# Tracked firefighting robot for coal mines

**Who needs it, and why**
- Mine rescue teams must fight fires and check the air where people cannot go.
- Each robot is ordered by a single mine, which may want its own sensors or nozzle. We expect 50 a year.

**What it must do**
- Throw 40 L/s at 0.8 MPa at the nozzle, as a jet or as fog, changed by radio. The jet should reach 50 m.
- Withstand a supply of 1.2 MPa.
- Aim 40° to either side, and from level to 80° up.
- Drive at 1.3 m/s. Climb 25° continuously and 30° for a minute, and hold there without power.
- Climb a 200 mm step.
- Drag 30 m of each of two charged hoses on level ground.
- Drive for 2 hours.
- Show an all-round view, visible and thermal, from at least 1.2 m up.
- Report methane, carbon monoxide and oxygen.

**Limits**
- When travelling: 1,950 mm long with couplings, 1,000 mm wide, 1,450 mm high.
- Mass up to 850 kg; ground clearance at least 100 mm at rest.
- A recovery point for a straight pull of 5.8 kN.

**Environment and standards**
- Firedamp and coal dust: Group I, protection level Mb. Any enclosure that may contain an explosion is proved at 1 MPa.
- IP54; slurry, falling water and heat from the fire.
- Tracks flame-retardant and antistatic to MT 113.

**Must fit**
- Two DN80 fire hoses.
- Monitor foot: DN100 PN16 pattern, eight M16 on a 180 mm circle.
- Nozzle: 2.5 inch NH hose thread.

**The maker**
- A plate, welding and turning shop. It can have a few simple casting patterns and moulds made, but has no press or die-casting tools.

**Design reasoning**

## What the slope, the hoses and the jet ask

I budget 650 kg, but my estimate of the parts comes to about 740 kg, so I size with that. With 5% rolling resistance, 25° needs 740 × 9.81 × sin 25° + 330 = 3,400 N, and 30° needs 3,940 N. Sixty metres of charged hose at 5.6 kg/m and a friction of 0.5 drag with 1,650 N.

At 1.2 MPa the jet pushes back with 2 × 1.2 MPa × 1,100 mm² = 2,640 N. Level, at 770 mm up, that is 2,030 N m of tipping. The weight resists with about 3,600 N m if it acts near the middle of the 987 mm ground contact.

## Water low, monitor ahead, eyes behind

A hose led over the deck would foul the monitor as it turns. The hoses therefore end at the tail, in a square manifold, and one pipe runs forward under the deck to a riser. DN80 pipe carries 40 L/s at 7.8 m/s. A 70 mm bore would carry it at 10.4 m/s, with about twice the friction loss.

The pipework hangs in a folded steel bridge that stands on the hull's bulkheads. The bridge also carries the monitor and the camera mast. The waterway's metal is stainless 304, apart from the brass hose couplings and the bronze carrier of the nozzle's baffle.

## Six wheels a side that follow the ground

On a 40 mm stone, a rigid row of wheels would lift most of the track off the ground. Each of the twelve twin wheels has its own trailing arm, spring and guide strut. The arms swing 5° down and 9° up, which gives 40 mm at the wheel and 28 mm at the short front arms. At ride height a pair carries 740 × 9.81 / 12 = 605 N. The levers of 160 and 118 mm make that 820 N in the spring.

The arms are 15 mm S355 plate, each with a turned boss welded in. PTFE-lined bushes run dry on chromed sleeves, because slurry and heat make regular greasing unlikely. I use no oil dampers, because of fire heat. The idler sits high, at 310 mm, so that the belt meets a step on its rising front.

## Drives that fit between the tracks

Two motors in line with their sprockets would need 2 × (150 + 308) = 916 mm, and the hull is 500 mm wide inside. A bevel planetary reducer turns each motor lengthwise.

The motor's 9 N m through 27:1 leaves 220 N m after losses, with 380 N m at peak; the reducer is rated at 450 N m. On the 122 mm pitch radius, the pair pulls 3,607 N continuously and 6,230 N at peak. At 118 rpm that is 1.5 m/s.

The 45 mm shaft runs in two 6209 bearings 51 mm apart. The sprocket overhangs the outer one by 47.5 mm, so a peak pull of 3.1 kN loads that bearing with 6 kN, before belt tension. The spring brake holds 23 × 27 = 621 N m a side, where 30° asks 221 N m.

## Two boxes that may explode inside

The battery and the electronics get separate flameproof boxes. One common lid would span about 806 × 456 mm between its screws. At 13.5 mm it would bear 0.56 × 1 × 456² / 13.5² = 639 MPa, above the 355 MPa of S355. Split in two, each lid bears about 295 MPa. A battery change then opens no electronics either.

Each lid has 22 M12 screws of class 10.9. Outside the O-ring groove lie 28 mm of machined flame path, 10 mm of it before the screw holes. The battery's link leaves by a flameproof plug, and a breaker inside the battery box makes both power leads beyond it dead.

## A jet that does not fight its own drive

If the nozzle stood straight off the elevation swivel, 100 mm beside the slew axis, the recoil would twist the slew with 264 N m. A cast loop brings the water round so that the recoil twists neither axis. The drives then work against friction and weight only. I estimate the nozzle group at 18 kg, 0.29 m out: 51 N m, against 75 N m rated.

Both axes use the same swivel: two 16016 bearings 42 mm apart, a bronze wheel of 62 teeth and a single-start worm. With the jet straight up, the recoil acts 168 mm ahead of the slew axis. That loads each bearing with 2,640 × 168 / 42 = 10.6 kN, of 31.5 kN static rating. The water's pressure on the 80 mm seal adds up to 6 kN of thrust, of 7.9 kN allowed. The worm's lead angle of 4.6° holds the aim without a brake.

A sleeve slides 25 mm over the nozzle's mouth. Back, it lets the baffle spread fog; forward, it gathers a jet. A twelve-jet sprinkler on the loop cools the body and tracks.

## Eyes that rise above the cabinet

A fixed mast at full height would stand at 1,438 mm with its head level, but would reach 1,515 mm as the head tilts. That breaks the height limit. At the stowed height, the head would strike the cabinet as it tilts down. The mast therefore lifts 150 mm on two guide rods inside the cabinet. Pan and tilt stay locked until it is up.

## Fifty a year from plate and bar

- Hull, boxes, bridge and covers are cut by laser, folded where needed, and welded. The covers are 2 mm DC01.
- Wheels, hubs, bosses, pins and swivels are turned.
- Only the monitor's three bends are sand cast, from simple patterns with a core.
- The tyres are moulded onto the road wheels.
- Seats and seal faces that welding would distort are finished afterwards.
- Belts, motors, reducers, bearings, cameras, glands and the gas analyser are bought.

## Leads that turn with the monitor

Leads enter the control box through glands, and the antenna's through a coupler. The intrinsically safe sensors and cameras have blue trunks of their own. Trunks to the monitor stand in free loops between the deck and junction boxes on the riser, so slewing bends them gently. The head's leads pass a slip ring.

## Building it and getting back in

Drives and track units go onto the welded hull, then the control box, the battery box and the bridge with its tested pipework. Mast, nose, deck and tail follow. The monitor is tested on the bench and lowered onto eight studs.

Sensor case and head come next. Bonnet and rear deck then slide on, each held by six screws, and come off with the monitor in place. The belts go on last, with the idlers run back 26 mm.

## Check against the brief

- **Volume, shop:** met; three patterns and one tyre mould, no press tools.
- **40 L/s:** 1,100 mm² × 40 m/s × 0.9 = 40 L/s; to be tested, as are the 50 m reach and the change to fog by radio.
- **1.2 MPa:** to be tested; the bridge's pipework is to be proved at 1.8 MPa.
- **Aim:** met, ±45° and 0 to 90°.
- **Speed:** met, 1.5 m/s.
- **Slopes, driving and holding:** holding is met on torque, 621 N m against 221 N m; 30° takes peak torque, 3,940 N of 6,230 N. 25° isn't shown: 3,400 N of 3,607 N leaves only 6% for the tracks' own drag. It needs a reducer of about 30:1, for 4,008 N at 1.36 m/s. Grip and drag are to be tested.
- **200 mm step:** to be tested.
- **Hoses:** met on torque, about 2,010 N of 3,607 N; the hoses' friction is to be tested.
- **2 hours:** 4,096 Wh / 2,000 W = 2.05 h, without reserve, so not shown. The battery must grow unless the mean draw, to be tested, is well under 2,000 W.
- **View:** met with the mast up, lenses at 1,380 mm.
- **Gases:** met by the analyser.
- **Own nozzle or sensors:** a nozzle fits the NH thread; its drive, and each sensor's supply and approval, must be worked out per order.
- **Size:** met, 1,757 × 880 × 1,288 mm.
- **Mass:** about 740 kg estimated; to be weighed.
- **Clearance:** met, 117 mm at rest under the screw heads; about 90 mm at full bump.
- **Recovery pull:** met; the lug's eye shears at 5,800 / (2 × 27 × 20) = 5.4 MPa, and the rib behind it bends at 2,900 × 219 / 3,333 = 190 MPa, of 355.
- **Mb, 1 MPa proof, IP54, slurry, falling water, heat:** to be tested and certified.
- **MT 113:** met by the bought belt.
- **Interfaces:** met: two DN80 couplings, eight M16 on 180 mm, NH thread 77.9 × 3.387 mm.

These weak spots stay open:
- The rated torque climbs 30° only at the budgeted 650 kg; at 740 kg it takes the peak torque, which motor and driver must be shown to give for a minute.
- The nozzle gap is 4.8 mm, so the supply needs a strainer, which isn't in the model; the mine must be asked for one.
- The swivels narrow to 65 mm, where water runs at 12 m/s. The loss must be worked out, to set the supply pressure to ask for.
- Vibration may creep the self-locking worms; the controller must correct the aim by the encoders, or the motors need brakes.
- The belt has no recoil spring and slackens at full bump. If a sum of the slack shows that it can come off, the tensioner needs a spring.
- The battery box weighs about 100 kg and needs a hoist; lifting it by the lid's handles must first be calculated.

design.py (build123d, millimetres) builds the pieces and their assembly, and ends with product, the parts list, where each made piece names the folder of its shop programs. Its other words: bodies: what moves as one, the first standing still; joins: how the copies of a body hold; joints: a tree, each at 0 in the pose drawn; stops: copies that meet at the end of a range; loops: pins that close a linkage; couples: gears, screws, belts and cables; springs: their two ends; cables: drawn only; order: each copy with the way it comes from, and how far; show: about six seconds of the product at work; yearly: how many are made in a year; spec: the ratings, loads, sizes and flows of such a product; drives: what moves each axis; tools: tool points with their payload; tolerances: datums, sizes and fits that matter, by piece. Part 1 of 6:

FILE: design.py
"""Tracked mine firefighting robot. Sizes are in its own axes (x to its left, y rearward, z up); it stands turned by HEADING."""

from functools import cache
from itertools import combinations
from math import acos, asin, atan, atan2, cos, degrees, dist, hypot, pi, radians, sin, sqrt, tan

from build123d import *


HEADING = Rot(0, 0, -90)
SIDES = (1, -1)  # left, right
PITCH = {3: 0.5, 4: 0.7, 5: 0.8, 6: 1.0, 8: 1.25, 10: 1.5, 12: 1.75, 16: 2.0}  # metric coarse
CLEAR = {3: 3.4, 4: 4.5, 5: 5.5, 6: 6.6, 8: 9, 10: 11, 12: 13, 16: 17.5}
FINE = 1.5  # pitch of glands and panel threads
EDGE_BREAK = 0.3  # on the cut edges of plates and panels that a hand meets


def polar(r, angle, about=(0, 0)):
    return about[0] + r * cos(radians(angle)), about[1] + r * sin(radians(angle))


def ring_of(circle, count, start=0):
    return [polar(circle / 2, start + 360 * k / count) for k in range(count)]


def corners(dx, dy, about=(0, 0)):
    return [(about[0] + a * dx, about[1] + b * dy) for a, b in ((1, 1), (-1, 1), (-1, -1), (1, -1))]


# ---- Running gear; places are (y, z). Turned pieces are half sections of (radius, z[, chamfer]).
TRACK_X, BELT_W, BELT_T, LUG_H, GUIDE_H, LINKS = 365, 150, 16, 14, 15, 55
WHEEL_R, TYRE_T, ROLLER_R, IDLER_R, WHEEL_W = 70, 8, 50, 88, 36
WHEEL_Z, WHEEL_STEP = LUG_H + BELT_T + WHEEL_R, 186
FIRST_WHEEL = (-459, WHEEL_Z)
ROAD_WHEELS = [(-216 + k * WHEEL_STEP, WHEEL_Z) for k in range(5)]
IDLER, FRONT_ROLLER, TOP_ROLLERS = (-658, 310), (-585, 156), [(-240, 388), (235, 388)]
SPROCKET, SPROCKET_TEETH, SPROCKET_ROOT, SPROCKET_TIP, SPROCKET_T = (705, 228), 12, 114, 128, 20
IDLER_HOLES, IDLER_HOLE_D = ring_of(114, 4), 34
WHEEL_HOLES, WHEEL_HOLE_D = ring_of(90, 6), 18
PLATE_T, PLATE_GAP, PLATE_TOP, PLATE_ARCH, PLATE_LOBE, EAR_R = 6, 48, 350, 228, 200, ROLLER_R - GUIDE_H - 4  # the guide teeth pass 4 outside the ears
HALF_GAP, PLATE_OUT = PLATE_GAP / 2, PLATE_GAP / 2 + PLATE_T
HUB_HALF, HUB_SEAT, HUB_SPIGOT, WEB_OUT, CAP_H = 28, 56, 50, 11, 24
CAP_SCREWS = ring_of(53, 4, 45)
ARM_T, ARM_BORE, ARM_EYE_R, STOP_D, STOP_R = 15, 36, 26, 20, 48
ARM_SWING = (-5, 9)  # droop and bump from the ride height, at which the belt is tensioned
HUB_PRESS = 0.08  # interference in the arm, on a js6 seat in an H7 bore
ARM = dict(wheel=(160, -137), eye=(118, -59), lean=0, stop=50)  # from the pivot; lean of the strut, bearing of the stop pin
FRONT_ARM = dict(wheel=(110, -125), eye=(96, -57), lean=20, stop=15)
STRUT_L, SEAT_LOW, SEAT_HIGH, CLEVIS_PIN, CLEVIS_DEPTH = 150, 26, 16, 10, 21
EYE_BUSH, STRUT_BUSH, STRUT_WIPER, BUFFER = (12, 10.04, ARM_T), (16, 14, 25), (20, 13.9, 4), (24, 13.5, 25)  # outside, bore and length
SPRING_WIRE, SPRING_OD, SPRING_COILS, SPRING_FREE, SPRING_FITTED = 7, 42, 8, 119.5, STRUT_L - SEAT_LOW - SEAT_HIGH  # 71 N/mm: 820 N at ride height, 110 N on the droop stop
STATIONS = [(FRONT_ARM, FIRST_WHEEL)] + [(ARM, wheel) for wheel in ROAD_WHEELS]
PIVOTS = [(wheel[0] - arm["wheel"][0], wheel[1] - arm["wheel"][1]) for arm, wheel in STATIONS]
STRUT_EYES = [(p[0] + arm["eye"][0], p[1] + arm["eye"][1]) for (arm, _), p in zip(STATIONS, PIVOTS)]
STRUT_TOPS = [polar(STRUT_L, 90 - arm["lean"], eye) for (arm, _), eye in zip(STATIONS, STRUT_EYES)]
STOP_PINS = [polar(STOP_R, arm["stop"], p) for (arm, _), p in zip(STATIONS, PIVOTS)]
BOLTED_STOP, TIE_BOLT, WIDE_WASHER = STOP_PINS[1], (-393, 282), (21, 8.4, 4)  # two M8 tie the plates together behind the tensioner
POSTS = [(y, 317) for y in (-311, -125, 170, 447)]
POST_SPIGOT = 21  # spacers and posts enter the side plates
SLIDE_BOLTS, SLIDE_TAIL = [(IDLER[0] + 130, IDLER[1] + dz) for dz in (-20, 20)], 158
SLIDE_TRAVEL = (-26, 12)  # back, it frees 41 mm of belt, of which 33 lift the guide teeth over the idler; forward, it takes up 20
JACK_RISE, JACK_L, JACK_EAR_R, JACK_PIN_D = 54, 90, 15, 24  # the jack screw lies above the plates, where a spanner swings 45 degrees under the belt
JACK_PIN, SLIDE_PIN = (IDLER[0] + SLIDE_TAIL + 38, IDLER[1] + JACK_RISE), (IDLER[0] + 76, IDLER[1])  # the slide's pin takes knocks on the idler


def wheel_section(r, rim, tread=()):
    return [(10, 0, 0.8), (13.5, 0), (13.5, 4), (r, 4, 1), *tread, (r, 4 + WHEEL_W, 1), (r - rim, 4 + WHEEL_W, 1), (r - rim, WEB_OUT, 1.5), (10, WEB_OUT, 0.5)]


def tube_section(outer, bore, length, edge=0.5):
    return [(bore / 2, 0, edge), (outer / 2, 0, edge), (outer / 2, length, edge), (bore / 2, length, edge)]


def trapped_pin(d, spigot, bore=0, end=PLATE_OUT):
    return [(bore / 2, -end), (spigot / 2, -end, 1), (spigot / 2, -HALF_GAP), (d / 2, -HALF_GAP, 0.5), (d / 2, HALF_GAP, 0.5), (spigot / 2, HALF_GAP), (spigot / 2, end, 1), (bore / 2, end)]


RIM_R = WHEEL_R - TYRE_T
TYRE_KEYS = [p for z in (12, 26) for p in ((RIM_R, z), (RIM_R - 2, z), (RIM_R - 2, z + 6), (RIM_R, z + 6))]  # two grooves key the tyre to its rim
ROAD_WHEEL, ROLLER, IDLER_WHEEL = wheel_section(RIM_R, 5, TYRE_KEYS), wheel_section(ROLLER_R, 5), wheel_section(IDLER_R, 7)
TYRE = [(RIM_R, 5), (WHEEL_R, 5, 1.5), (WHEEL_R, 3 + WHEEL_W, 1.5), (RIM_R, 3 + WHEEL_W), *TYRE_KEYS[::-1]]
HUB_CAP = [(30, 0, 0.5), (33, 0, 0.5), (33, CAP_H, 1.5), (0, CAP_H), (0, CAP_H - 3), (30, CAP_H - 3)]
SEAT_42, SEAT_125, SEAT_85 = 20.99, 62.49, 42.5  # radii of the bearings' seats: N7, K7, and H7 for the sprocket shaft's, which float
WHEEL_HUB = [(SEAT_42, -HUB_HALF, 0.5), (HUB_SPIGOT / 2, -HUB_HALF, 0.5), (HUB_SPIGOT / 2, -HALF_GAP), ((HUB_SEAT + HUB_PRESS) / 2, -HALF_GAP, 1), ((HUB_SEAT + HUB_PRESS) / 2, ARM_T / 2), (30, ARM_T / 2), (30, HALF_GAP, 0.5),
             (HUB_SPIGOT / 2, HALF_GAP), (HUB_SPIGOT / 2, HUB_HALF, 0.5), (SEAT_42, HUB_HALF, 0.5), (SEAT_42, HUB_HALF - 12), (18.5, HUB_HALF - 12), (18.5, 12.3 - HUB_HALF), (SEAT_42, 12.3 - HUB_HALF)]  # two 6004 seats, one with end play
AXLE_HEAD, AXLE_STEP, AXLE_END = -HUB_HALF - WEB_OUT, 34, 59
AXLE_SOCKET = 8  # flats and depth: a hexagon key holds the axle while its nut is turned
WHEEL_AXLE = [(0, AXLE_HEAD - 6), (14, AXLE_HEAD - 6, 1), (14, AXLE_HEAD), (10, AXLE_HEAD), (10, AXLE_STEP, 1), (8, AXLE_STEP), (8, AXLE_END, 1.5),
              (AXLE_SOCKET / 2, AXLE_END), (AXLE_SOCKET / 2, AXLE_END - 11), (0, AXLE_END - 13.4)]
BEARING_SPACER = tube_section(26, 20.5, 2 * HUB_HALF - 24)
# A boss is welded through each arm. Its two PTFE-lined bushes run dry on a chromed sleeve and between stainless washers; an O-ring round each flange keeps slurry out
BUSH_BORE, BUSH_SEAT, BUSH_L, BUSH_FLANGE, BUSH_WALL = 20, 23, 16.5, 30, 1.5  # ISO 3547, in an H7 seat on an f7 shaft
THRUST_WASHER, PIVOT_PLAY, PIVOT_SEAL, SLEEVE_D, GRIND_STOCK = (38, 12.5, 1.5), 0.3, 2, 19.94, 0.3  # 15 microns of chrome bring the ground sleeve to f7
SLEEVE_HALF = HALF_GAP - THRUST_WASHER[2]
BOSS_HALF = SLEEVE_HALF - BUSH_WALL - PIVOT_PLAY / 2
PIVOT_BUSH = [(BUSH_BORE / 2, BUSH_WALL - BUSH_L), (BUSH_SEAT / 2, BUSH_WALL - BUSH_L, 0.5), (BUSH_SEAT / 2, 0), (BUSH_FLANGE / 2, 0), (BUSH_FLANGE / 2, BUSH_WALL), (BUSH_BORE / 2, BUSH_WALL, 1)]


def pivot_boss(stock=0):
    bore, seat, collar = (BUSH_SEAT - stock) / 2, ARM_BORE / 2 - 0.15, ARM_BORE / 2 + 1.5
    return [(bore, -BOSS_HALF, BUSH_WALL + stock / 2), (seat, -BOSS_HALF, 0.5), (seat, ARM_T / 2), (collar, ARM_T / 2), (collar, BOSS_HALF, 0.5), (bore, BOSS_HALF, BUSH_WALL + stock / 2)]


def pivot_sleeve(stock=0):
    return [(6.25, 0, 0.5), *[((SLEEVE_D + stock) / 2, z, 0.5 + stock / 2) for z in (0, 2 * SLEEVE_HALF)], (6.25, 2 * SLEEVE_HALF, 0.5)]


STRUT_PIN = tube_section(13.9, 8.5, PLATE_GAP, 1)
PLATE_SPACER = [(8.5, -3), (POST_SPIGOT / 2, -3, 0.8), (POST_SPIGOT / 2, 0), (15, 0, 0.5), (15, PLATE_GAP, 0.5), (POST_SPIGOT / 2, PLATE_GAP), (POST_SPIGOT / 2, PLATE_GAP + 3, 0.8), (8.5, PLATE_GAP + 3)]
SLIDE_SPACER_L = HALF_GAP - ARM_T / 2
SLIDE_SPACER = tube_section(24, 12.5, SLIDE_SPACER_L)
STOP_PIN, JACK_PIN_SECTION = trapped_pin(STOP_D, 14), trapped_pin(JACK_PIN_D, 14)
BOLTED_STOP_PIN = trapped_pin(STOP_D, 14, 8.5, PLATE_OUT - 1)
STRUT_MOUTH = -SEAT_HIGH - 62
STRUT_SLEEVE = [(STRUT_WIPER[0] / 2, STRUT_MOUTH, 0.5), (12.5, STRUT_MOUTH, 1), (12.5, -SEAT_HIGH), (SPRING_OD / 2, -SEAT_HIGH), (SPRING_OD / 2, 4 - SEAT_HIGH, 1), (12.5, 4 - SEAT_HIGH), (12.5, 12, 2), (0, 12),
                (0, 3.8 - SEAT_HIGH), (STRUT_BUSH[0] / 2, -1 - SEAT_HIGH), (STRUT_BUSH[0] / 2, STRUT_MOUTH + STRUT_WIPER[2], 0.5), (STRUT_WIPER[0] / 2, STRUT_MOUTH + STRUT_WIPER[2])]
CLEVIS_W, CLIP_SEAT = 30, 30.3  # a headed pin, with the groove of a DIN 471 circlip
CLEVIS_PIN_SECTION = [(0, -2.5), (7, -2.5, 0.5), (7, 0), (4.95, 0), (4.95, CLIP_SEAT), (4.8, CLIP_SEAT), (4.8, CLIP_SEAT + 1.1), (4.95, CLIP_SEAT + 1.1), (4.95, CLIP_SEAT + 4, 0.5), (0, CLIP_SEAT + 4)]
STRUT_ROD = [(0, -11), (CLEVIS_W / 2, -11, 2), (CLEVIS_W / 2, SEAT_LOW - 4), (SPRING_OD / 2, SEAT_LOW - 4, 1), (SPRING_OD / 2, SEAT_LOW), (12.5, SEAT_LOW), (12.5, SEAT_LOW + 6, 1), (6.95, SEAT_LOW + 6),
             (6.95, SEAT_LOW + 84, 1), (0, SEAT_LOW + 84)]

# ---- Hull and track drives
HULL_X, HULL_SIDE_T, BELLY_T, HULL_TOP, FLOOR, HULL_FRONT, HULL_REAR = 255, 5, 4, 430, 126, -690, 878
HULL_IN = HULL_X - HULL_SIDE_T
BELLY = [(HULL_FRONT + BELLY_T, HULL_TOP), (HULL_FRONT + BELLY_T, 292), (-552, FLOOR), (786, FLOOR), (HULL_REAR - BELLY_T, 212), (HULL_REAR - BELLY_T, HULL_TOP)]
HULL_SIDE = [(HULL_FRONT, HULL_TOP), (HULL_FRONT, 288, 10), (-556, 118, 10), (790, 118, 10), (HULL_REAR, 206, 10), (HULL_REAR, HULL_TOP)]
POST_L = TRACK_X - PLATE_OUT - HULL_X
POST_D, POST_PILOT = 50, 2.5
TRACK_POST = [(0, -4), (15, -4, 1), (15, 0), (POST_D / 2, 0), (POST_D / 2, POST_L, 1), (POST_SPIGOT / 2 - 0.3, POST_L), (POST_SPIGOT / 2 - 0.3, POST_L + POST_PILOT, 0.8), (0, POST_L + POST_PILOT)]
BEAM_Y, BEAM_Z, BEAM_W, BEAM_T = (-350, 490), (267, 367), 32, 4  # a channel on each hull side leads the posts' moments into the bulkheads
BEAM_HOLES = (-218, -30, 75, 260, 357)  # paint gets in and water out
BULKHEAD_YS, BULKHEAD_T, BULKHEAD_TOP, BULKHEAD_WINDOW = (-127, 306), 6, 370, (340, 186, 330)  # the window's width, sill and head
SIDE_RUN = (232, 320)  # x and z of the leads that pass beside the boxes to the nose
SHACKLE_HOLES, DRAINS = [(y, 406) for y in (-655, 845)], [(238, -170), (-238, -170), (45, 735)]  # the robot is lifted by shackles with its covers off
TOW_Z, TOW_T, TOW_L, TOW_RIB = 335, 20, 100, (50, 8)
DRIVE_BOLTS, COVER_SCREWS, SPROCKET_BOLTS = ring_of(136, 6), ring_of(99, 4, 45), ring_of(104, 8)
DRIVE_PILOT, CARTRIDGE_L, DRIVE_BEARINGS = 100, 76, (2, 53)  # z from the hull's skin
SPROCKET_OUT = TRACK_X + SPROCKET_T / 2 - HULL_X
CARTRIDGE = [(38, -12, 0.5), (DRIVE_PILOT / 2 - 0.02, -12, 1), (DRIVE_PILOT / 2 - 0.02, 0), (80, 0, 1), (80, 14, 1), (56, 14), (56, CARTRIDGE_L, 1), (SEAT_85, CARTRIDGE_L, 1), (SEAT_85, DRIVE_BEARINGS[0]), (38, DRIVE_BEARINGS[0])]
SEAL_COVER = [(38, -3.3, 0.5), (42.42, -3.3, 0.5), (42.42, 0), (56, 0, 0.5), (56, 10, 1), (24, 10, 0.5), (24, 7), (31, 7), (31, -1), (38, -1)]  # it leaves the bearings 0.7 of end play
HUB_START, HUB_END, KEY_L, KEY_SEATS, HUB_KEYWAY = 88, SPROCKET_OUT + 12, 40, (-50, 110), 23.3
DRIVE_SHAFT = [(0, -90), (19.98, -90, 1), (19.98, -14), (22.505, -14, 1), (22.505, 21), (27, 21), (27, DRIVE_BEARINGS[1]), (22.505, DRIVE_BEARINGS[1]), (22.505, HUB_START, 1), (20.02, HUB_START), (20.02, HUB_END - 1, 1), (0, HUB_END - 1)]
SPROCKET_HUB = [(20, HUB_START, 0.5), (33, HUB_START, 1), (33, SPROCKET_OUT), (65, SPROCKET_OUT, 0.5), (65, HUB_END, 1), (20, HUB_END, 0.8)]
END_WASHER = tube_section(56, 17, 6)
REDUCER_W, REDUCER_L, REDUCER_RATIO, MOTOR_L, BRAKE_L, ENCODER_L = 160, 150, 27, 220, 56, 32
MOTOR_BOLTS = ring_of(145, 4, 45)
TERMINAL_BOX, TERMINAL_BOX_Z, MOTOR_ENTRIES = (84, 60, 5, (-97, 0)), (60, 120), {20: (-84, 0), 25: (-119, 0)}  # entries for the feedback and the power trunk

# ---- Flameproof boxes and electrics
BOX_X, BOX_Y, BOX_WALL, BOX_H, BOX_FLANGE, BOX_CORNER, BOX_LEDGE = 215, 175, 10, 210, (480, 400), 35, 7
BOX_FLOOR_T, LID_PLATE, LID_T = 12, 15, 13.5  # at the test pressure of 1 MPa floor and lid bear 300 MPa at most, of 355
FLANGE_PLATE, BOX_FLANGE_T = 15, 13.5  # flange and lid are faced after welding; both faces of the flame path are phosphated and greased, and get no paint
BOX_MOUTH = (2 * (BOX_X - BOX_WALL), 2 * (BOX_Y - BOX_WALL), 6)
LID_SEAL, SEAL_GROOVE = 3, (4.5, 4, 2.3)  # the O-ring's cord; its groove's middle from the mouth, width and depth; 28 mm of flame path lie outside it
BATTERY_Y, CONTROL_Y = -345, 85
BOX_RIM = BOX_FLOOR_T + BOX_H + BOX_FLANGE_T
LID_SCREW, LID_SCREW_X, LID_SCREW_Y = 12, 228, 188  # class 10.9, drawn to 35 kN: at 1 MPa the lid prises the worst to 44 kN, of 70 proof; 10 mm of flame path lie between groove and hole
LID_SCREWS = [(76 * k - 190, s * LID_SCREW_Y) for k in range(6) for s in SIDES] + [(s * LID_SCREW_X, 76 * k - 152) for k in range(5) for s in SIDES]
HANDLE, LID_HANDLES = (120, 35, 10), [(s * 100, 0) for s in SIDES]  # span, height and rod; they rise beside the main pipe
BOX_FEET, BOSS_H = corners(190, 188), 40
BOSS = [(0, 0), (10, 0, 0.5), (10, BOSS_H, 0.5), (0, BOSS_H)]
TRAY_T, TRAY_SCREWS = 6, [(s * 185, y) for s in SIDES for y in (-22, 150)] + [(12, 150), (108, -92)]  # the tray lies on the floor in heat paste, and the floor on the belly
TRAY_TOP = BOX_FLOOR_T + TRAY_T
LINK_BEND_R, LINK_SOCKET_L, LINK_OVER = 42, 10, 424  # the battery's leads turn up in swept bends, and pass over its box at this height
LINK_H = 120  # glands are placed by x and their height over the box's underside
LINK_POWER, LINK_SIGNAL, BREATHER = [(50, LINK_H), (-10, LINK_H)], [(-70, LINK_H)], (0, 32)
LOW_ROW, MID_ROW, TOP_ROW = 100, 145, 190
ENTRIES = {"left motor": (90, LOW_ROW), "monitor": (-45, LOW_ROW), "right motor": (-90, LOW_ROW), "nozzle": (0, LOW_ROW), "key": (45, LOW_ROW),
           "left feedback": (125, MID_ROW), "charge": (75, MID_ROW), "head": (25, MID_ROW), "lift": (-25, MID_ROW), "pan": (-75, MID_ROW), "right feedback": (-125, MID_ROW),
           "lamps": (125, TOP_ROW), "stop": (75, TOP_ROW), "antenna": (25, TOP_ROW), "analyser": (-25, TOP_ROW), "tail": (-75, TOP_ROW), "nose": (-125, TOP_ROW)}  # the last four are intrinsically safe
POWER_GLANDS, SIGNAL_GLANDS = list(ENTRIES.values())[:3], list(ENTRIES.values())[3:]
BATTERY, BATTERY_X, BATTERY_LUG_T, BATTERY_SCREWS = (270, 314, 205), -37, 4, corners(151, 110)
SHELF, POLE_Z, POLES, BATTERY_SIGNAL = (42, 180), 183, [(115, 120), (115, 10)], (-100, 170)  # plus and minus stand on a step: lug and screw end 27 under the lid
LUG_PALM, LUG_BARREL, LUG_L = 3, 13, 36
BREAKER, BREAKER_X, BREAKER_SCREWS, BREAKER_POLES, BREAKER_SHAFT = (70, 150, 70), 165, corners(20, 85), corners(17.5, 62), (8, 177)  # beside the battery; its shaft meets a handle in the lid
BATTERY_SOCKET, SOCKET_THREAD, PLUG_THREAD, SOCKET_TIP = (150, 172), 36, 45, 36
PLUG_AXIS, PLUG_TOP, PLUG_LEADS = 60, 58, [(34, 30), (-2, 30), (-35, 22)]  # x and flats of the plug's own glands
UNITS = {"Traction driver": (100, 150, 45), "Converter": (70, 110, 30), "Radio": (80, 36, 30), "Main contactor": (50, 50, 70), "Fuse block": (70, 50, 30), "DC relay": (30, 28, 36), "Precharge resistor": (50, 16, 16),
         **dict.fromkeys(("Safety barrier", "Signal isolator", "Ethernet isolator"), (22, 100, 70))}
UNIT_SPOTS = [("Traction driver", 148, 65), ("Traction driver", -148, 65), ("Converter", 58, 85), ("Radio", -35, -8), ("Main contactor", 158, -125), ("Fuse block", 148, -60),
              ("Safety barrier", -82, 85), ("Safety barrier", -58, 85), ("Signal isolator", -34, 85), ("Ethernet isolator", -10, 85),
              ("DC relay", 82, -142), ("DC relay", 82, -112), ("Precharge resistor", 70, -22)]
EAR = 8  # from a unit's body to its screws
JUNCTION_BOX, SIGNAL_BOX, NOSE_BOX_Z, TAIL_BOX_Z = (84, 108, 64), (70, 108, 44), 390, 290
BOARD, BOARD_R, BOARD_T, BOARD_HOLES, STANDOFF_H = (80, 120), 3, 1.6, corners(35, 55), 12
BOARD_SPOTS = [("Main board", 7, -95), ("Mast driver board", -76, -95), ("Driver board", -159, -95)]
SOCKET_ROWS = [(x, y) for x in (33, -33) for y in (-38, -19, 0, 19, 38)]
SOCKETS = {"Main board": {"supply": (0, -52), **dict(zip(("contactor", "left brake", "lamps", "precharge", "stop", "battery", "right brake", "monitor", "bus", "isolator"), SOCKET_ROWS)), "radio": (0, 53)},
           "Driver board": {"supply": (0, -52), "bus in": (-33, -19), "bus": (-33, 19), **{f"{kind} {k}": (x, y + 28 * (k - 2)) for k in (1, 2, 3) for kind, x, y in (("motor", 32, -6), ("encoder", 33, 7))}}}
SOCKETS["Mast driver board"] = SOCKETS["Driver board"]

# ---- Bridge and pipework
BRIDGE_T, BRIDGE_TOP, BRIDGE_Y, SHIM_T = 6, 630, (-178, 490), 1.5  # it stands on the bulkheads, and shims fill the play to the hull's sides
BRIDGE_SCREWS = [(y, 385) for y in (-150, -30, 90, 340, 460)]  # they end inside the legs: with the battery unplugged, the control box's lid lifts 60 and slides out forward between them
PIPE_D, PIPE_WALL, PIPE_Z, ELBOW_R = 88.9, 4, 500, 114  # DN80, with a long-radius elbow
MANIFOLD_Y, MANIFOLD_W, MANIFOLD_L, MANIFOLD_WALL, INLET_X, INLET_D, OUTLET_D = 735, 120, 360, 8, 110, 76, 80
MANIFOLD_R, DRAIN_X, INLET_BRACKET_T = 10, DRAINS[2][0], 8
G3 = (87.88, 2.309)  # pipe thread of the hose couplings
SOCKET_L = 80
INLET_SOCKET = [(38, 0, 0.5), (50, 0, 1), (50, SOCKET_L, 1), (G3[0] / 2, SOCKET_L), (G3[0] / 2, SOCKET_L - 36), (38, SOCKET_L - 36)]
INLET_SCREWS = [(dx, 380) for dx in (-35, 35)]
FLANGE_D, FLANGE_BOLTS, RISER_TOP, RISER_FLANGE_T, GASKET_T, BASE_FLANGE_T = 220, ring_of(180, 8, 22.5), 674, 20, 2, 15  # DN100 PN16 pattern
FLANGE_GAP = 0.8 * GASKET_T
RING_D, RING_WALL, RING_H = 152, 5, RISER_TOP - RISER_FLANGE_T - BRIDGE_TOP
RISER_L = RISER_TOP - 4 - PIPE_Z - ELBOW_R

# ---- Body; the sizes are those of the sheet's inner face
SKIN, DECK, SEAM_Y, TAIL_Z = 2, 670, 190, 600
CREASE_X, CREASE_Z, TUMBLEHOME, LIP_X, LIP_Z = 277, 510, 0.2, HULL_X + 1.5, (396, 437)
RAIL, RAIL_L, RAIL_YS, PANEL_GAP, TAIL_T = 6, 660, (-600, 205), 1, 3  # the covers ride on the hull's edge, and pass over the fixed nose and tail
NOSE_Y, NOSE_FLAT, NOSE_SWEEP, NOSE_TOP, NOSE_LOW, CHIN = -753, 90, 0.14, 572, 438, (52, 384)
STEP_FOOT, STEP_TOP, BONNET_END, SEAM = (-285, 620), -240, -212, 3  # bonnet and rear deck slide off lengthwise; the monitor's deck stays
BONNET_RISE, DECK_FALL = (STEP_FOOT[1] - NOSE_TOP) / (STEP_FOOT[0] - NOSE_Y), (DECK - TAIL_Z) / (HULL_REAR - SEAM_Y)
LIP_SCREW_Z, LIP_TAB = 409, (-490, 367)  # the bonnet's lip drops at the front, so that a driver passes under the belt
LIP_PAD = (13, 7, 1.2)  # behind each screw; the lips spring over the hull's errors with under 80 N a mm
BONNET_SCREWS, REAR_SCREWS = [(-520, 380), (-310, LIP_SCREW_Z), (130, LIP_SCREW_Z)], [(y, LIP_SCREW_Z) for y in (295, 600, 800)]
NOSE_SCREWS, NOSE_BRACKET_X = [(s * x, 418) for s in SIDES for x in (84, 102)], 118
TAIL_SCREWS, TAIL_STAYS = [(s * x, 413) for s in SIDES for x in (30, 220)], [(s * 43, PIPE_Z + 43) for s in SIDES]  # the stays lie about each inlet
TAIL_SPACER = tube_section(14, 6.5, BELLY_T)
DECK_SCREWS = [(s * 205, y) for s in SIDES for y in (-160, 30, 150)]
LAP_X, LAP_W, LAP_Y, LAP_SCREWS = 190, 96, (172, 197, 240), [(s * 36, 224) for s in SIDES]  # on each side a lap, screwed under the rear deck, tucks under the seam
SCOOP_T, SCOOP_L, SCOOP_HALF, SCOOP_H = 1.2, 452, (76, 111), (7, 17)
LAMP_U, LAMP_Z, LAMP_HOLE, LAMP_SCREWS, TRIM_T = 101, 505, 100, corners(40, 40), 3
LAMP_DEPTH, LAMP_ENTRIES = 62, [(s * 15, 0) for s in SIDES]
GRILLE, GRILLE_Z, GRILLE_SLOTS, GRILLE_SCREWS = (148, 78), 513, [20 * k for k in range(-2, 3)], corners(64, 30)
FRONT_CAMERA_Z, CAMERA_THREAD, SENSOR_THREAD, BUTTON_THREAD, CHARGE_THREAD, AERIAL_THREAD = 425, 50, 18, 22, 32, 12
BUMPER_Y, BUMPER_Z, BUMPER_T, BUMPER_MID = -720, (358, 434), 3, 393
BUMPER_SCREWS, BUMPER_SENSORS, BUMPER_SLOTS = (80, -80), (135, -135), (170, 187, 204)
BUMPER_SPACER = tube_section(14, CLEAR[5], HULL_FRONT - BUMPER_Y)
HUMP_X, HUMP_Y, HUMP_TOP = 193, (496, 738), 701
AERIAL, DECK_GLANDS = (224, 560), {25: (-180, 70), 20: (-180, -20)}
FITTING_L = {"Camera": 34, "Obstacle sensor": 24, "Stop button": 44, "Key switch": 44, "Charge socket": 36}
TAIL_FITTINGS = [("Camera", 0, 555, CAMERA_THREAD), ("Stop button", -212, 540, BUTTON_THREAD), ("Key switch", 212, 540, BUTTON_THREAD), ("Charge socket", 0, 465, CHARGE_THREAD),
                 ("Obstacle sensor", 212, 470, SENSOR_THREAD), ("Obstacle sensor", -212, 470, SENSOR_THREAD)]

# ---- Monitor; a swivel's z runs from its fixed to its moving side, from the middle of the worm wheel
SLEW_Y, LOOP_RUN, ELEVATION_Z, ELEVATION = -12, 168, 770, 45
WATERWAY_D, WATERWAY_WALL, SWIVEL_NECK, SPINDLE_END = 89, 6, 62, 46
SLEW_Z = RISER_TOP + FLANGE_GAP + BASE_FLANGE_T + SWIVEL_NECK
MAIN_PIPE_L = MANIFOLD_Y - MANIFOLD_W / 2 - SLEW_Y - ELBOW_R
OUTLET_R, OUTLET_L, RISER_R, LOOP_R, LOOP_SPAN = 55, 85, 65, (72, 95), LOOP_RUN * sqrt(2)
ELEVATION_X = OUTLET_R + SPINDLE_END
LOOP_X = ELEVATION_X + SWIVEL_NECK
LOOP_OUT, RISER_H = LOOP_X + LOOP_R[0], ELEVATION_Z + LOOP_RUN - SLEW_Z - SPINDLE_END
LOOP_PATH = [(LOOP_X, 0), (LOOP_OUT, 0, LOOP_R[0]), (LOOP_OUT, LOOP_SPAN, LOOP_R[1]), (RISER_R, LOOP_SPAN)]
RISER_PATH = [(0, 0), (0, RISER_H, RISER_R), (RISER_R, RISER_H)]
OUTLET_PATH = [(OUTLET_R, 0), (0, 0, OUTLET_R), (0, OUTLET_L)]
MODULE, WHEEL_TEETH, WORM_R, WHEEL_FACE, WORM_HALF, BACKLASH = 2, 62, 12.5, 18, 17, 0.2
WORM_LEAD, LEAD_ANGLE = pi * MODULE, degrees(atan(MODULE / 2 / WORM_R))
WHEEL_PITCH_R = MODULE * WHEEL_TEETH / 2 / cos(radians(LEAD_ANGLE))
WORM_Y = round(WHEEL_PITCH_R + WORM_R, 1)
WORM_ROOT_W = WORM_LEAD / 2 + BACKLASH - 2.5 * MODULE * tan(radians(20))
CASE_R, CASE_BORE, CASE_HALF, BLOCK_HALF, BLOCK_TOP, WORM_BORE, CASE_FILLET = 78, 132, 20, 62, 98, 31.98, 11
CASE_SCREWS, END_SCREWS = [polar(72, a) for a in (45, 135, 225, 255, 285, 315)], corners(14.5, 16)
MOTOR_OFFSET, GEAR_MOTOR_SCREWS, END_T, WORM_END = 22, corners(33, 33, (0, 22)), 6, 84
# Two 16016 bearings (C0 31.5 kN), 42 apart: at 12 bar they take 6 kN of thrust, of 7.9 allowed, and 12 kN across from the jet
RACE_IN, RACE_OUT, COVER_TOP, SEAL_BORE = 14, 28, 37, (-45, -32)
WELD_STOCK = 0.3  # seats and seal faces are finished after welding
WEATHER_SEAL_Z, WEATHER_GROOVE_R = 33, 42.25  # an O-ring in the cover's bore keeps spray off the bearings
WEEP_D, WEEP_HOLES = 4.5, [polar(54, a) for a in (210, 240)]  # what passes the water seal leaves ahead of the bearing; they lie lowest on the elevation axis
CASE_DRAIN_D, CASE_DRAIN = 3, Plane((*polar(CASE_R, 240), 1.5 - RACE_IN), (0, 0, 1), (*polar(1, 240), 0))


def swivel_housing(stock=0):
    return [(38.5, -SWIVEL_NECK), (44.5, -SWIVEL_NECK), (44.5, -46), (59, -46, 2), (59, -37), (67, -37, 2), (67, -28), (77, -28, 1), (77, -CASE_HALF, 0.5), (CASE_BORE / 2 - 0.1, -CASE_HALF), (CASE_BORE / 2 - 0.1, -RACE_IN, 0.5),
            (SEAT_125 - stock, -RACE_IN, 0.5 + stock), (SEAT_125 - stock, -RACE_OUT - 0.2), (58, -RACE_OUT - 0.2), (58, SEAL_BORE[1]), (40 - stock, SEAL_BORE[1], 1 + stock), (40 - stock, SEAL_BORE[0]), (38.5, SEAL_BORE[0])]


def swivel_spindle(stock=0):
    land, seat = 39.85 + stock, 40 + stock
    return [(32.5, -44, 1), (land, -44, 1 + stock), (land, -40), (37.6, -40), (37.6, -36), (land, -36), (land, -RACE_OUT - 2.65), (38.25, -RACE_OUT - 2.65), (38.25, -RACE_OUT), (seat, -RACE_OUT), (seat, RACE_OUT),
            (44.5, RACE_OUT), (44.5, WEATHER_SEAL_Z - 2), (WEATHER_GROOVE_R, WEATHER_SEAL_Z - 2), (WEATHER_GROOVE_R, WEATHER_SEAL_Z + 2), (44.5, WEATHER_SEAL_Z + 2), (44.5, SPINDLE_END), (38.5, SPINDLE_END), (32.5, 30)]


SWIVEL_COVER = [(SEAT_125, RACE_IN, 0.5), (CASE_BORE / 2 - 0.1, RACE_IN, 0.5), (CASE_BORE / 2 - 0.1, CASE_HALF), (77, CASE_HALF, 0.5), (77, 28, 1), (67, 28), (67, COVER_TOP, 2), (44.8, COVER_TOP, 0.5),
                (44.8, RACE_OUT + 1, 1), (58, RACE_OUT + 1), (58, RACE_OUT), (SEAT_125, RACE_OUT)]
MONITOR_SWING, LIMIT_R, LUG_W, LUG_T = 45, 53, 14, 6  # a lug on each spindle meets a limit bolt 1.5 degrees past either end of the range
LIMIT_BOLTS = [polar(LIMIT_R, 180 + s * (MONITOR_SWING + 1.5 + degrees(asin((LUG_W + 13) / 2 / LIMIT_R)))) for s in SIDES]
WHEEL_BORE, WHEEL_KEYWAY = 80, 42.8  # a light fit: the key carries the torque, and the two inner rings shut the wheel in
WHEEL_BLANK = [(r, s * z) for s in SIDES for r, z in [(WHEEL_BORE / 2, -RACE_IN), (46, -RACE_IN), (46, -WHEEL_FACE / 2), (WHEEL_PITCH_R + 1.4 * MODULE, -WHEEL_FACE / 2)][::s]]
WORM_SHIM, WORM_PLAY = (31.9, 22, 0.5), 0.1  # the shim behind each outer ring is chosen at assembly to leave this end play
WORM_SHOULDER = BLOCK_HALF - WORM_PLAY / 2 - WORM_SHIM[2] - 10
WORM_NECK_R = 9
WORM_RUN_OUT = WORM_HALF + WORM_R + MODULE - WORM_NECK_R  # the thread runs out on a 45 degree cone at each end, down past its root
WORM_BLANK = [(0, -WORM_END), (5, -WORM_END, 0.5), (5, -BLOCK_HALF), (6, -BLOCK_HALF, 0.5), (6, -WORM_SHOULDER), (WORM_NECK_R, -WORM_SHOULDER), (WORM_NECK_R, -WORM_RUN_OUT), (WORM_R + MODULE, -WORM_HALF),
              (WORM_R + MODULE, WORM_HALF), (WORM_NECK_R, WORM_RUN_OUT), (WORM_NECK_R, WORM_SHOULDER), (6, WORM_SHOULDER), (6, BLOCK_HALF, 0.5), (5, BLOCK_HALF), (5, WORM_END, 0.5), (0, WORM_END)]
WORM_FLAT, WORM_FLAT_L, GEAR_MOTOR_L = 4, 15, 84
HAND_KNOB, KNOB_FLATS, KNOB_FLAT_L = [(5, 0, 0.5), (15, 0, 1), (15, 15, 2), (5, 15, 0.5)], 24, 9  # a spanner turns the axis when the power is off
SPRINKLER_X, GAUGE_ANGLE, PORT_D, G12 = 108, 52, 25, (20.96, 1.814)
LOOP_DRAIN_ANGLE = 20  # a plug drains the dip at the elevation swivel
PIPE_BOSS = [(7, -5, 0.5), (PORT_D / 2 - 0.2, -5, 0.5), (PORT_D / 2 - 0.2, 0), (18, 0), (18, 24, 1), (G12[0] / 2, 24), (G12[0] / 2, 5), (7, 5)]
VALVE_L, SPRINKLER_HOLES, SPRINKLER_JET_Z, SPRINKLER_TOP = 36, 12, 56, 76
SPRINKLER = [(6, -12, 0.5), (G12[0] / 2, -12, 1.2), (G12[0] / 2, -3), (9.2, -3), (9.2, 0), (24, 0, 1), (24, 18), (22.5, 18), (22.5, 21), (24, 21), (24, 40, 2), (12, 40), (12, SPRINKLER_TOP, 1), (0, SPRINKLER_TOP), (0, 62.6), (6, 59)]
# The jets fan out on the cap's cone. Six leave through its notches, 30 degrees down, to the nose and the tail; six follow the skirt, 58 degrees down, to deck and tracks
DEFLECTOR_RIM, DEFLECTOR_NOTCH = 42, (14, 10)
DEFLECTOR = [(32.5, DEFLECTOR_RIM), (34, DEFLECTOR_RIM), (34, 82, 2), (0, 82), (0, SPRINKLER_TOP), (12.1, SPRINKLER_TOP), (12.1, 60), (26.5, 51.7)]
# A junction box has a tapped entry for each cable: its thread, the bearing of its wall, and its place along that wall
MAIN_ENTRIES = {"monitor": (25, 0, -25), "slew": (16, 270, 20), "elevation": (16, 270, -20), "valve": (16, 180, -38), "transmitter": (16, 180, -8)}
NOZZLE_ENTRIES = {"nozzle": (20, 180, -38), "camera": (16, 270, -18), "actuator": (16, 270, 18)}
JUNCTION_X, JUNCTION_Z, JUNCTION_T, JUNCTION_SCREWS = -108, 915, 5, (-62, 62)

# ---- Nozzle; z along the jet from the elevation axis
NH = (77.9, 3.387)  # 2.5 inch NH hose thread
NOZZLE_START, SLEEVE_START, MOUTH, NOZZLE_TIP, CARRIER_Z, SLEEVE_STROKE = 110, 262, 390, 425, 270, 25
STUB_END, GASKET_SEAT, NOZZLE_LOCK, CARRIER_T, CARRIER_BORE, BARREL_R = 140, 144, 116, 20, 68, 41.8
GUIDE_RINGS, GUIDE_RING_W, GUIDE_GROOVE, SEAL_Z = (294, 378), 4, 40.45, 322  # the sleeve slides on two PTFE rings
SEAL_GROOVE_R = 39.4  # the sliding O-ring is squeezed 13%
OUTLET_STUB = [(38.5, OUTLET_L), (44.5, OUTLET_L), (44.5, NOZZLE_START, 0.5), (36.6, NOZZLE_START), (36.6, NOZZLE_START + 12), (NH[0] / 2, NOZZLE_START + 12), (NH[0] / 2, STUB_END, 1), (32.5, STUB_END, 0.5), (32.5, 102)]
NOZZLE_BODY = [(NH[0] / 2, NOZZLE_START), (46, NOZZLE_START, 1), (46, 148), (47, 148), (47, 186), (46, 186), (46, 188), (47, 188), (47, SLEEVE_START - 0.5, 0.5), (BARREL_R, SLEEVE_START - 0.5),
               *[p for r, z in ((GUIDE_GROOVE, GUIDE_RINGS[0]), (SEAL_GROOVE_R, SEAL_Z - 2.05), (GUIDE_GROOVE, GUIDE_RINGS[1])) for p in ((BARREL_R, z), (r, z), (r, z + 4.1), (BARREL_R, z + 4.1))],
               (BARREL_R, MOUTH, 1), (38, MOUTH), (31, MOUTH - 16), (31, CARRIER_Z + CARRIER_T), (CARRIER_BORE / 2, CARRIER_Z + CARRIER_T),
               (CARRIER_BORE / 2, CARRIER_Z), (CARRIER_BORE / 2 + 0.5, CARRIER_Z - 2), (CARRIER_BORE / 2 + 0.5, GASKET_SEAT), (NH[0] / 2, GASKET_SEAT)]
NOZZLE_SLEEVE = [(42, SLEEVE_START, 1.5), (50, SLEEVE_START, 1), (50, 300), (52, 302), (52, 358), (63, 364), (63, MOUTH + 12, 3), (52, MOUTH + 12), (46, MOUTH + 3), (42, MOUTH + 3)]
BAFFLE = [(0, CARRIER_Z), (6, CARRIER_Z, 1), (6, CARRIER_Z + CARRIER_T - 3), (4.8, CARRIER_Z + CARRIER_T - 3), (4.8, CARRIER_Z + CARRIER_T), (9, CARRIER_Z + CARRIER_T),
          (9, MOUTH - 24), (37, MOUTH + 6), (37, MOUTH + 14, 1.5), (30, MOUTH + 14), (30, MOUTH + 24, 2),
          (15, MOUTH + 24), (12, MOUTH + 28), (5, MOUTH + 28), (5, NOZZLE_TIP, 1), (0, NOZZLE_TIP)]  # a gap of 1,100 mm2: 40 L/s at 0.8 MPa
BAFFLE_CARRIER = [(0, 0), (CARRIER_BORE / 2 + 0.03, 0, 0.5), (CARRIER_BORE / 2 + 0.03, CARRIER_T, 1), (0, CARRIER_T)]
CARRIER_RIM, CARRIER_HUB, VANES, VANE_T, WINDOW_R = 62, 20, 3, 5, 6.5  # the windows have twice the gap's area
SADDLE_Z, SADDLE_T, SADDLE_X, PUSH_ROD, SLEEVE_LUG_Z, SLEEVE_LUG_T = 165, 5, -108, (-74, -14), 336, 6
ACTUATOR_SCREWS, SADDLE_LOW = [(-88, -40), (-66, -70)], -84  # with the jet level, saddle and actuator pass over the bonnet's step
AIM_CAMERA, AIM_AT, AIM_SCREWS = (86, 140, 124), (-54, 351), corners(36, 36)  # its box; y and z of its middle

# ---- Cabinet, mast and head
CABINET_X, CABINET_Y, CABINET_CHAMFER, CABINET_TOP, CABINET_CAP_T = 108, (157, 343), 34, 1127, 4
MAST_BASE_T, CARRIAGE_Z, CARRIAGE_T, LIFT_STROKE, PAN_Y, TILT_Z = 8, 925, 10, 150, 215, 1222
MAST_FOOT, CABINET_PLAY = BRIDGE_TOP + MAST_BASE_T, 0.7
NECK_FLAT, CHEEK_SEAT, CHEEK_SEAT_DEPTH, CHEEK_BORE = 13.5, 27.98, 8, 23
ROD_D, RODS, LIFT_AT, MAST_SCREWS, MAST_CABLE = 16, [(s * 74, 268) for s in SIDES], (0, 302), corners(85, 62, (0, 262)), (62, 222)
LIFT_SCREWS, CABINET_SCREWS = [(s * 30, LIFT_AT[1]) for s in SIDES], (45, -45)
BUSH_SCREWS, PAN_SCREWS, PAN_DRIVE_SCREWS, GUIDE_SCREWS, SLIP_SCREWS = ring_of(38, 4, 45), ring_of(62, 4, 45), ring_of(84, 2), ring_of(110, 2, 90), ring_of(55, 2, 90)
PAN_H, NECK_D, NECK_FOOT, NECK_NOTCH = 38, 34, -42, (5, 7)  # z from the carriage's top; the notch drives the slip ring
NECK_TILT = TILT_Z - CARRIAGE_Z - CARRIAGE_T
PAN_HOUSING = [(SEAT_42, 0, 0.5), (36, 0, 0.5), (36, 8, 0.5), (26, 8), (26, PAN_H, 1), (SEAT_42, PAN_H, 0.5), (SEAT_42, PAN_H - 7), (19.2, PAN_H - 7), (19.2, 7), (SEAT_42, 7)]
NECK = [(10, NECK_FOOT + 14), (11, NECK_FOOT + 14), (11, NECK_FOOT, 0.5), (15, NECK_FOOT, 1), (15, -1.6), (14.3, -1.6), (14.3, 0), (15, 0), (15, PAN_H), (NECK_D / 2, PAN_H), (NECK_D / 2, NECK_TILT + 14, 1), (10, NECK_TILT + 14)]
NECK_WIPER, SLIP_L = (42, NECK_D, 5), 70
NECK_GUIDE = [(NECK_D / 2 + 0.2, 0, 0.5), (75, 0), (75, 12, 3), (NECK_WIPER[0] / 2, 12, 0.5), (NECK_WIPER[0] / 2, 12 - NECK_WIPER[2]), (NECK_D / 2 + 0.2, 12 - NECK_WIPER[2])]
CASE_X, CASE_DEPTH, CASE_Z, CASE_SIDE_SCREWS, CASE_BOLTS = 193, 91, (777, 1111), (840, 945, 1050), corners(70, 130, (0, 945))
CASE_FRONT, CASE_CABLE = CABINET_Y[1] + 2 * SKIN, (40, 815)  # the inner face of the sensor case's front
CASE_SCREW_Y = CASE_FRONT + 48
STUD_HOLE, CLINCH_HOLE = 3.98, 6.4
ANALYSER, ANALYSER_AT, PROBE, PROBE_AT = (90, 150, 60), (0, 945), (112, 28, 106), (82, 382)
PROBE_PORT, EXHAUST_AT, EXHAUST_THREAD, PUSH_IN_L = (30, 0), (-150, 800), 12, 19  # the pump draws from the probe by a 6 mm hose, and blows out through the case's front
HEAD_X, HEAD_Y, HEAD_Z, HEAD_CHAMFER, HEAD_SLOT, FACE_T = 81, (-112, 110), (-60, 60), 16, 19, 6  # from the tilt axis
EYES, EYE_THREAD, CHEEK_X, CHEEK_T, CHEEK_SCREWS = [(s * 29, 8) for s in SIDES], 42, 20, 10, (-24, 24)
BEZEL = [(EYE_THREAD / 2, 0), (27, 0), (27, 8, 1.5), (EYE_THREAD / 2, 8)]
TILT_SHAFT, TILT_SPACER = [(0, -30), (6, -30, 0.5), (6, 66, 0.5), (0, 66)], tube_section(17, 12.2, CHEEK_X - NECK_D / 2, 0.2)
TILT_SCREWS = [(24, s * 22) for s in SIDES]
TILT_HATCH = (110, 62, 6, (25, 0))  # under the hood's left flap: the anvil backs the bearing through it, and the tilt drive goes in after the shaft
HOOD_SIDE = [(-128, 22), (-45, -46), (HEAD_Y[1] + SKIN, -30)]


# ---- Sketches and features
def chamfered(section):
    points = []
    for k, p in enumerate(section):
        if len(p) == 2:
            points.append(p)
            continue
        for q in (section[k - 1], section[(k + 1) % len(section)]):
            share = p[2] / dist(p[:2], q[:2])
            points.append((p[0] + (q[0] - p[0]) * share, p[1] + (q[1] - p[1]) * share))
    return points


def turned(section):
    """The half section of a turned piece, with its chamfers."""
    return Face(Wire.make_polygon([(r, 0, z) for r, z in chamfered(section)]))

def path(points, closed=False):
    """Lines through (x, y) or (x, y, corner radius)."""
    runs = []
    for k, p in enumerate(points):
        at = Vector(*p[:2])
        if len(p) == 2:
            runs.append([at])
            continue
        a, b = ((Vector(*q[:2]) - at).normalized() for q in (points[k - 1], points[(k + 1) % len(points)]))
        half = radians(a.get_angle(b)) / 2
        runs.append([at + a * (p[2] / tan(half)), at + (a + b).normalized() * (p[2] / sin(half) - p[2]), at + b * (p[2] / tan(half))])
    edges = []
    for run, after in zip(runs, runs[1:] + [runs[0] if closed else None]):
        if len(run) == 3:
            edges.append(Edge.make_three_point_arc(*run))
        if after and (run[-1] - after[0]).length > 1e-6:
            edges.append(Edge.make_line(run[-1], after[0]))
    return Wire(edges)


def outline(points):
    face = Face(path(points, True))
    return face if face.normal_at().Z > 0 else -face


def oblong(w, h, r=0, about=(0, 0)):
    return outline([(*p, r) if r else p for p in corners(w / 2, h / 2, about)])


def tangents(circles):
    """For circles ((x, y), r) in counter-clockwise order: the bearing at which the outer tangent leaves each."""
    return [degrees(atan2(b[1] - a[1], b[0] - a[0]) - acos((ra - rb) / dist(a, b))) for (a, ra), (b, rb) in zip(circles, circles[1:] + circles[:1])]


def wrapped(circles):
    """The face inside a band drawn round the circles."""
    leave, edges = tangents(circles), []
    for k, (at, r) in enumerate(circles):
        ahead, r_ahead = circles[(k + 1) % len(circles)]
        middle = leave[k - 1] + (leave[k] - leave[k - 1]) % 360 / 2
        edges += [Edge.make_three_point_arc(*(polar(r, a, at) for a in (leave[k - 1], middle, leave[k]))), Edge.make_line(polar(r, leave[k], at), polar(r_ahead, leave[k], ahead))]
    return Face(Wire(edges))


def folded(facets, t, out, r=None):
    """A sheet on the facets (lists of corners), bent at radius r where two share an edge. It lies on the side `out` of the first."""
    r, facets = r or t, [[Vector(p) for p in f] for f in facets]
    flats, folds = list(facets), []
    first = Face(Wire.make_polygon(facets[0])).normal_at()
    normals = {0: first if first.dot(Vector(out)) > 0 else -first}
    for i, j in combinations(range(len(facets)), 2):
        shared = [p for p in facets[i] if any((p - q).length < 1e-6 for q in facets[j])]
        if len(shared) != 2 or j in normals:
            continue
        a, along = shared[0], (shared[1] - shared[0]).normalized()
        into = [max(((p - a) - along * (p - a).dot(along) for p in facets[k]), key=lambda v: v.length).normalized() for k in (i, j)]
        normals[j] = along.cross(into[1]) * -round(along.cross(into[0]).dot(normals[i]))
        angle, convex = normals[i].get_angle(normals[j]), into[1].dot(normals[i]) < 0
        back = (r if convex else r + t) * tan(radians(angle) / 2)
        for k, way in zip((i, j), into):
            kept = []
            for p, q in zip(flats[k], flats[k][1:] + flats[k][:1]):
                dp, dq = (p - a).dot(way) - back, (q - a).dot(way) - back
                kept += [p] * (dp > 0) + [p + (q - p) * (dp / (dp - dq or 1))] * (dp * dq < 0)
            flats[k] = kept
        folds.append((i, j, a, along, into, back, angle, -r if convex else r + t))
    solids = [Solid.extrude(Face(Wire.make_polygon(f)), normals[k] * t) for k, f in enumerate(flats)]
    for i, j, a, along, into, back, angle, centre in folds:
        spans = [[(p - a).dot(along) for p in flats[k] if abs((p - a).dot(way) - back) < 1e-6] for k, way in zip((i, j), into)]
        p, q = (a + into[0] * back + along * s for s in (max(map(min, spans)), min(map(max, spans))))
        edge = Face(Wire.make_polygon([p, q, q + normals[i] * t, p + normals[i] * t]))
        solids.append(Solid.revolve(edge, angle, Axis(p + normals[i] * centre, normals[i].cross(normals[j]))))
    return solids[0].fuse(*solids[1:]).clean() if folds else solids[0]


def strip(ends_a, ends_b):
    """The facets between two rows of corners."""
    return [[a, b, d, c] for a, b, c, d in zip(ends_a, ends_a[1:], ends_b, ends_b[1:])]


def pan(top, rim, gaps=(0.4,) * 4):
    """The facets of a tray: its floor, and a flange from each edge down to the rim, with a gap at each corner."""
    facets = [top]
    for k in range(len(top)):
        a, b, c, d = (Vector(p) for p in (top[k - 1], top[k], rim[k], rim[k - 1]))
        gap = (b - a).normalized() * gaps[k]
        facets.append([a, b, b - gap + (c - b).normalized() * 0.1, c - gap, d + gap, a + gap + (d - a).normalized() * 0.1])
    return facets


def level(z, down=False):
    return Plane((0, 0, z), (1, 0, 0), (0, 0, -1 if down else 1))


def flip(spots):
    """The same spots on a plane that looks the other way."""
    return [(x, -y) for x, y in spots]


def drill(d, spots, depth=None, plane=Plane.XY):
    """Holes from the plane inward, or right through."""
    start, length = (-depth, depth) if depth else (-300, 600)
    add([Solid.make_cylinder(d / 2, length, Plane(plane.from_local_coords((*p, start)), plane.x_dir, plane.z_dir)) for p in spots], mode=Mode.SUBTRACT)


def tap(d, spots, depth, plane):
    """Blind tapped holes, with the core hole's run-out and point."""
    core, end = (d - PITCH[d]) / 2, -depth - 2.5 * PITCH[d]
    hole = Solid.revolve(turned([(0, 0), (d / 2, 0), (d / 2, -depth), (core, -depth), (core, end), (0, end - 0.6 * core)]), 360, Axis.Z)
    add([plane.location * Pos(*p) * hole for p in spots], mode=Mode.SUBTRACT)


def block(face, z0, z1, plane=Plane.XY, mode=Mode.ADD):
    """Extrudes a sketch between two levels of a plane."""
    extrude(plane.location * Pos(0, 0, z0) * face, z1 - z0, dir=plane.z_dir, mode=mode)


def cut(face, z0, z1, plane=Plane.XY):
    block(face, z0, z1, plane, Mode.SUBTRACT)


def disc(d, about=(0, 0)):
    return Pos(*about) * Face(Wire.make_circle(d / 2))


def slot(a, b, w):
    return wrapped([(a, w / 2), (b, w / 2)])


def arc_slot(r, start, end, w):
    sides = [[polar(r + s * w / 2, a) for a in (start, (start + end) / 2, end)] for s in SIDES]
    tips = [[sides[0][k], polar(w / 2, a + turn, polar(r, a)), sides[1][k]] for k, a, turn in ((0, start, -90), (2, end, 90))]
    return Face(Wire([Edge.make_three_point_arc(*arc) for arc in sides + tips]))


def seam(face, z, plane=Plane.XY):
    """The groove round a housing of this section, where its cover begins."""
    cut(Face(face.outer_wire().offset_2d(0.5)) - Face(face.outer_wire().offset_2d(-0.6)), z - 0.5, z + 0.5, plane)


def screw_heads(spots, plane, d=7):
    """The heads of a bought unit's own screws."""
    for spot in spots:
        block(disc(d, spot), 0, 0.3 * d, plane)
        cut(Pos(*spot) * hexagon(0.4 * d), 0.05 * d, 0.3 * d, plane)


def hexagon(flats):
    return outline(ring_of(flats / cos(pi / 6), 6))


def spin(section, mode=Mode.ADD):
    revolve(turned(section), Axis.Z, mode=mode)


@cache
def lathe_piece(section):
    with BuildPart() as piece:
        spin(section)
    return piece.part


def round_piece(section):
    return lathe_piece(tuple(section))


def panel(facets, t, out, r=None):
    with BuildPart() as piece:
        add(folded(facets, t, out, r))
    return piece.part


def plate_edges_broken(blank, size):
    """A flat plate with a chamfer round its outline and its holes on both faces; those for small screws are only deburred."""
    if not size:
        return blank
    with BuildPart() as plate:
        add(blank)
        chamfer([edge for face in plate.faces().filter_by(Plane.XY) for edge in face.edges() if not edge.is_closed or edge.radius > 7], size)
    return plate.part


def panel_edges_broken(blank, size, *welds):
    """A panel with a chamfer on its long cut edges. The roots of its corner welds, which run through the points given, stay square."""
    if not size:
        return blank
    roots, normals, wedges = [Wire.make_polygon(points, close=False) for points in welds], {}, []
    for face in blank.faces().filter_by(GeomType.PLANE):
        for edge in face.edges().filter_by(GeomType.LINE):
            if edge.length > 10 and all(root.distance_to(edge @ 0.5) > size for root in roots):
                normals.setdefault(edge, []).append(face.normal_at() * size)
    for edge, pair in normals.items():
        if len(pair) == 2:
            corner = edge @ 0 + (pair[0] + pair[1]) / 2
            wedges.append(Solid.extrude(Face(Wire.make_polygon([corner, corner - pair[0] * 2, corner - pair[1] * 2])), edge @ 1 - edge @ 0))
    with BuildPart() as sheet:
        add(blank)
        add(wedges, mode=Mode.SUBTRACT)
    return sheet.part


def bent_pipe(points, outer, wall):
    """A hollow elbow along a path in the XY plane."""
    line = path(points)
    with BuildPart() as piece:
        with BuildSketch(Plane(line @ 0, (0, 0, 1), line % 0)):
            Circle(outer / 2)
            Circle(outer / 2 - wall, mode=Mode.SUBTRACT)
        sweep(path=line)
    return piece.part


# ---- Standard parts
CAP_HEAD = {3: (5.5, 2.5), 4: (7, 3), 5: (8.5, 4), 6: (10, 5), 8: (13, 6), 10: (16, 8), 12: (18, 10), 16: (24, 14)}  # diameter, key
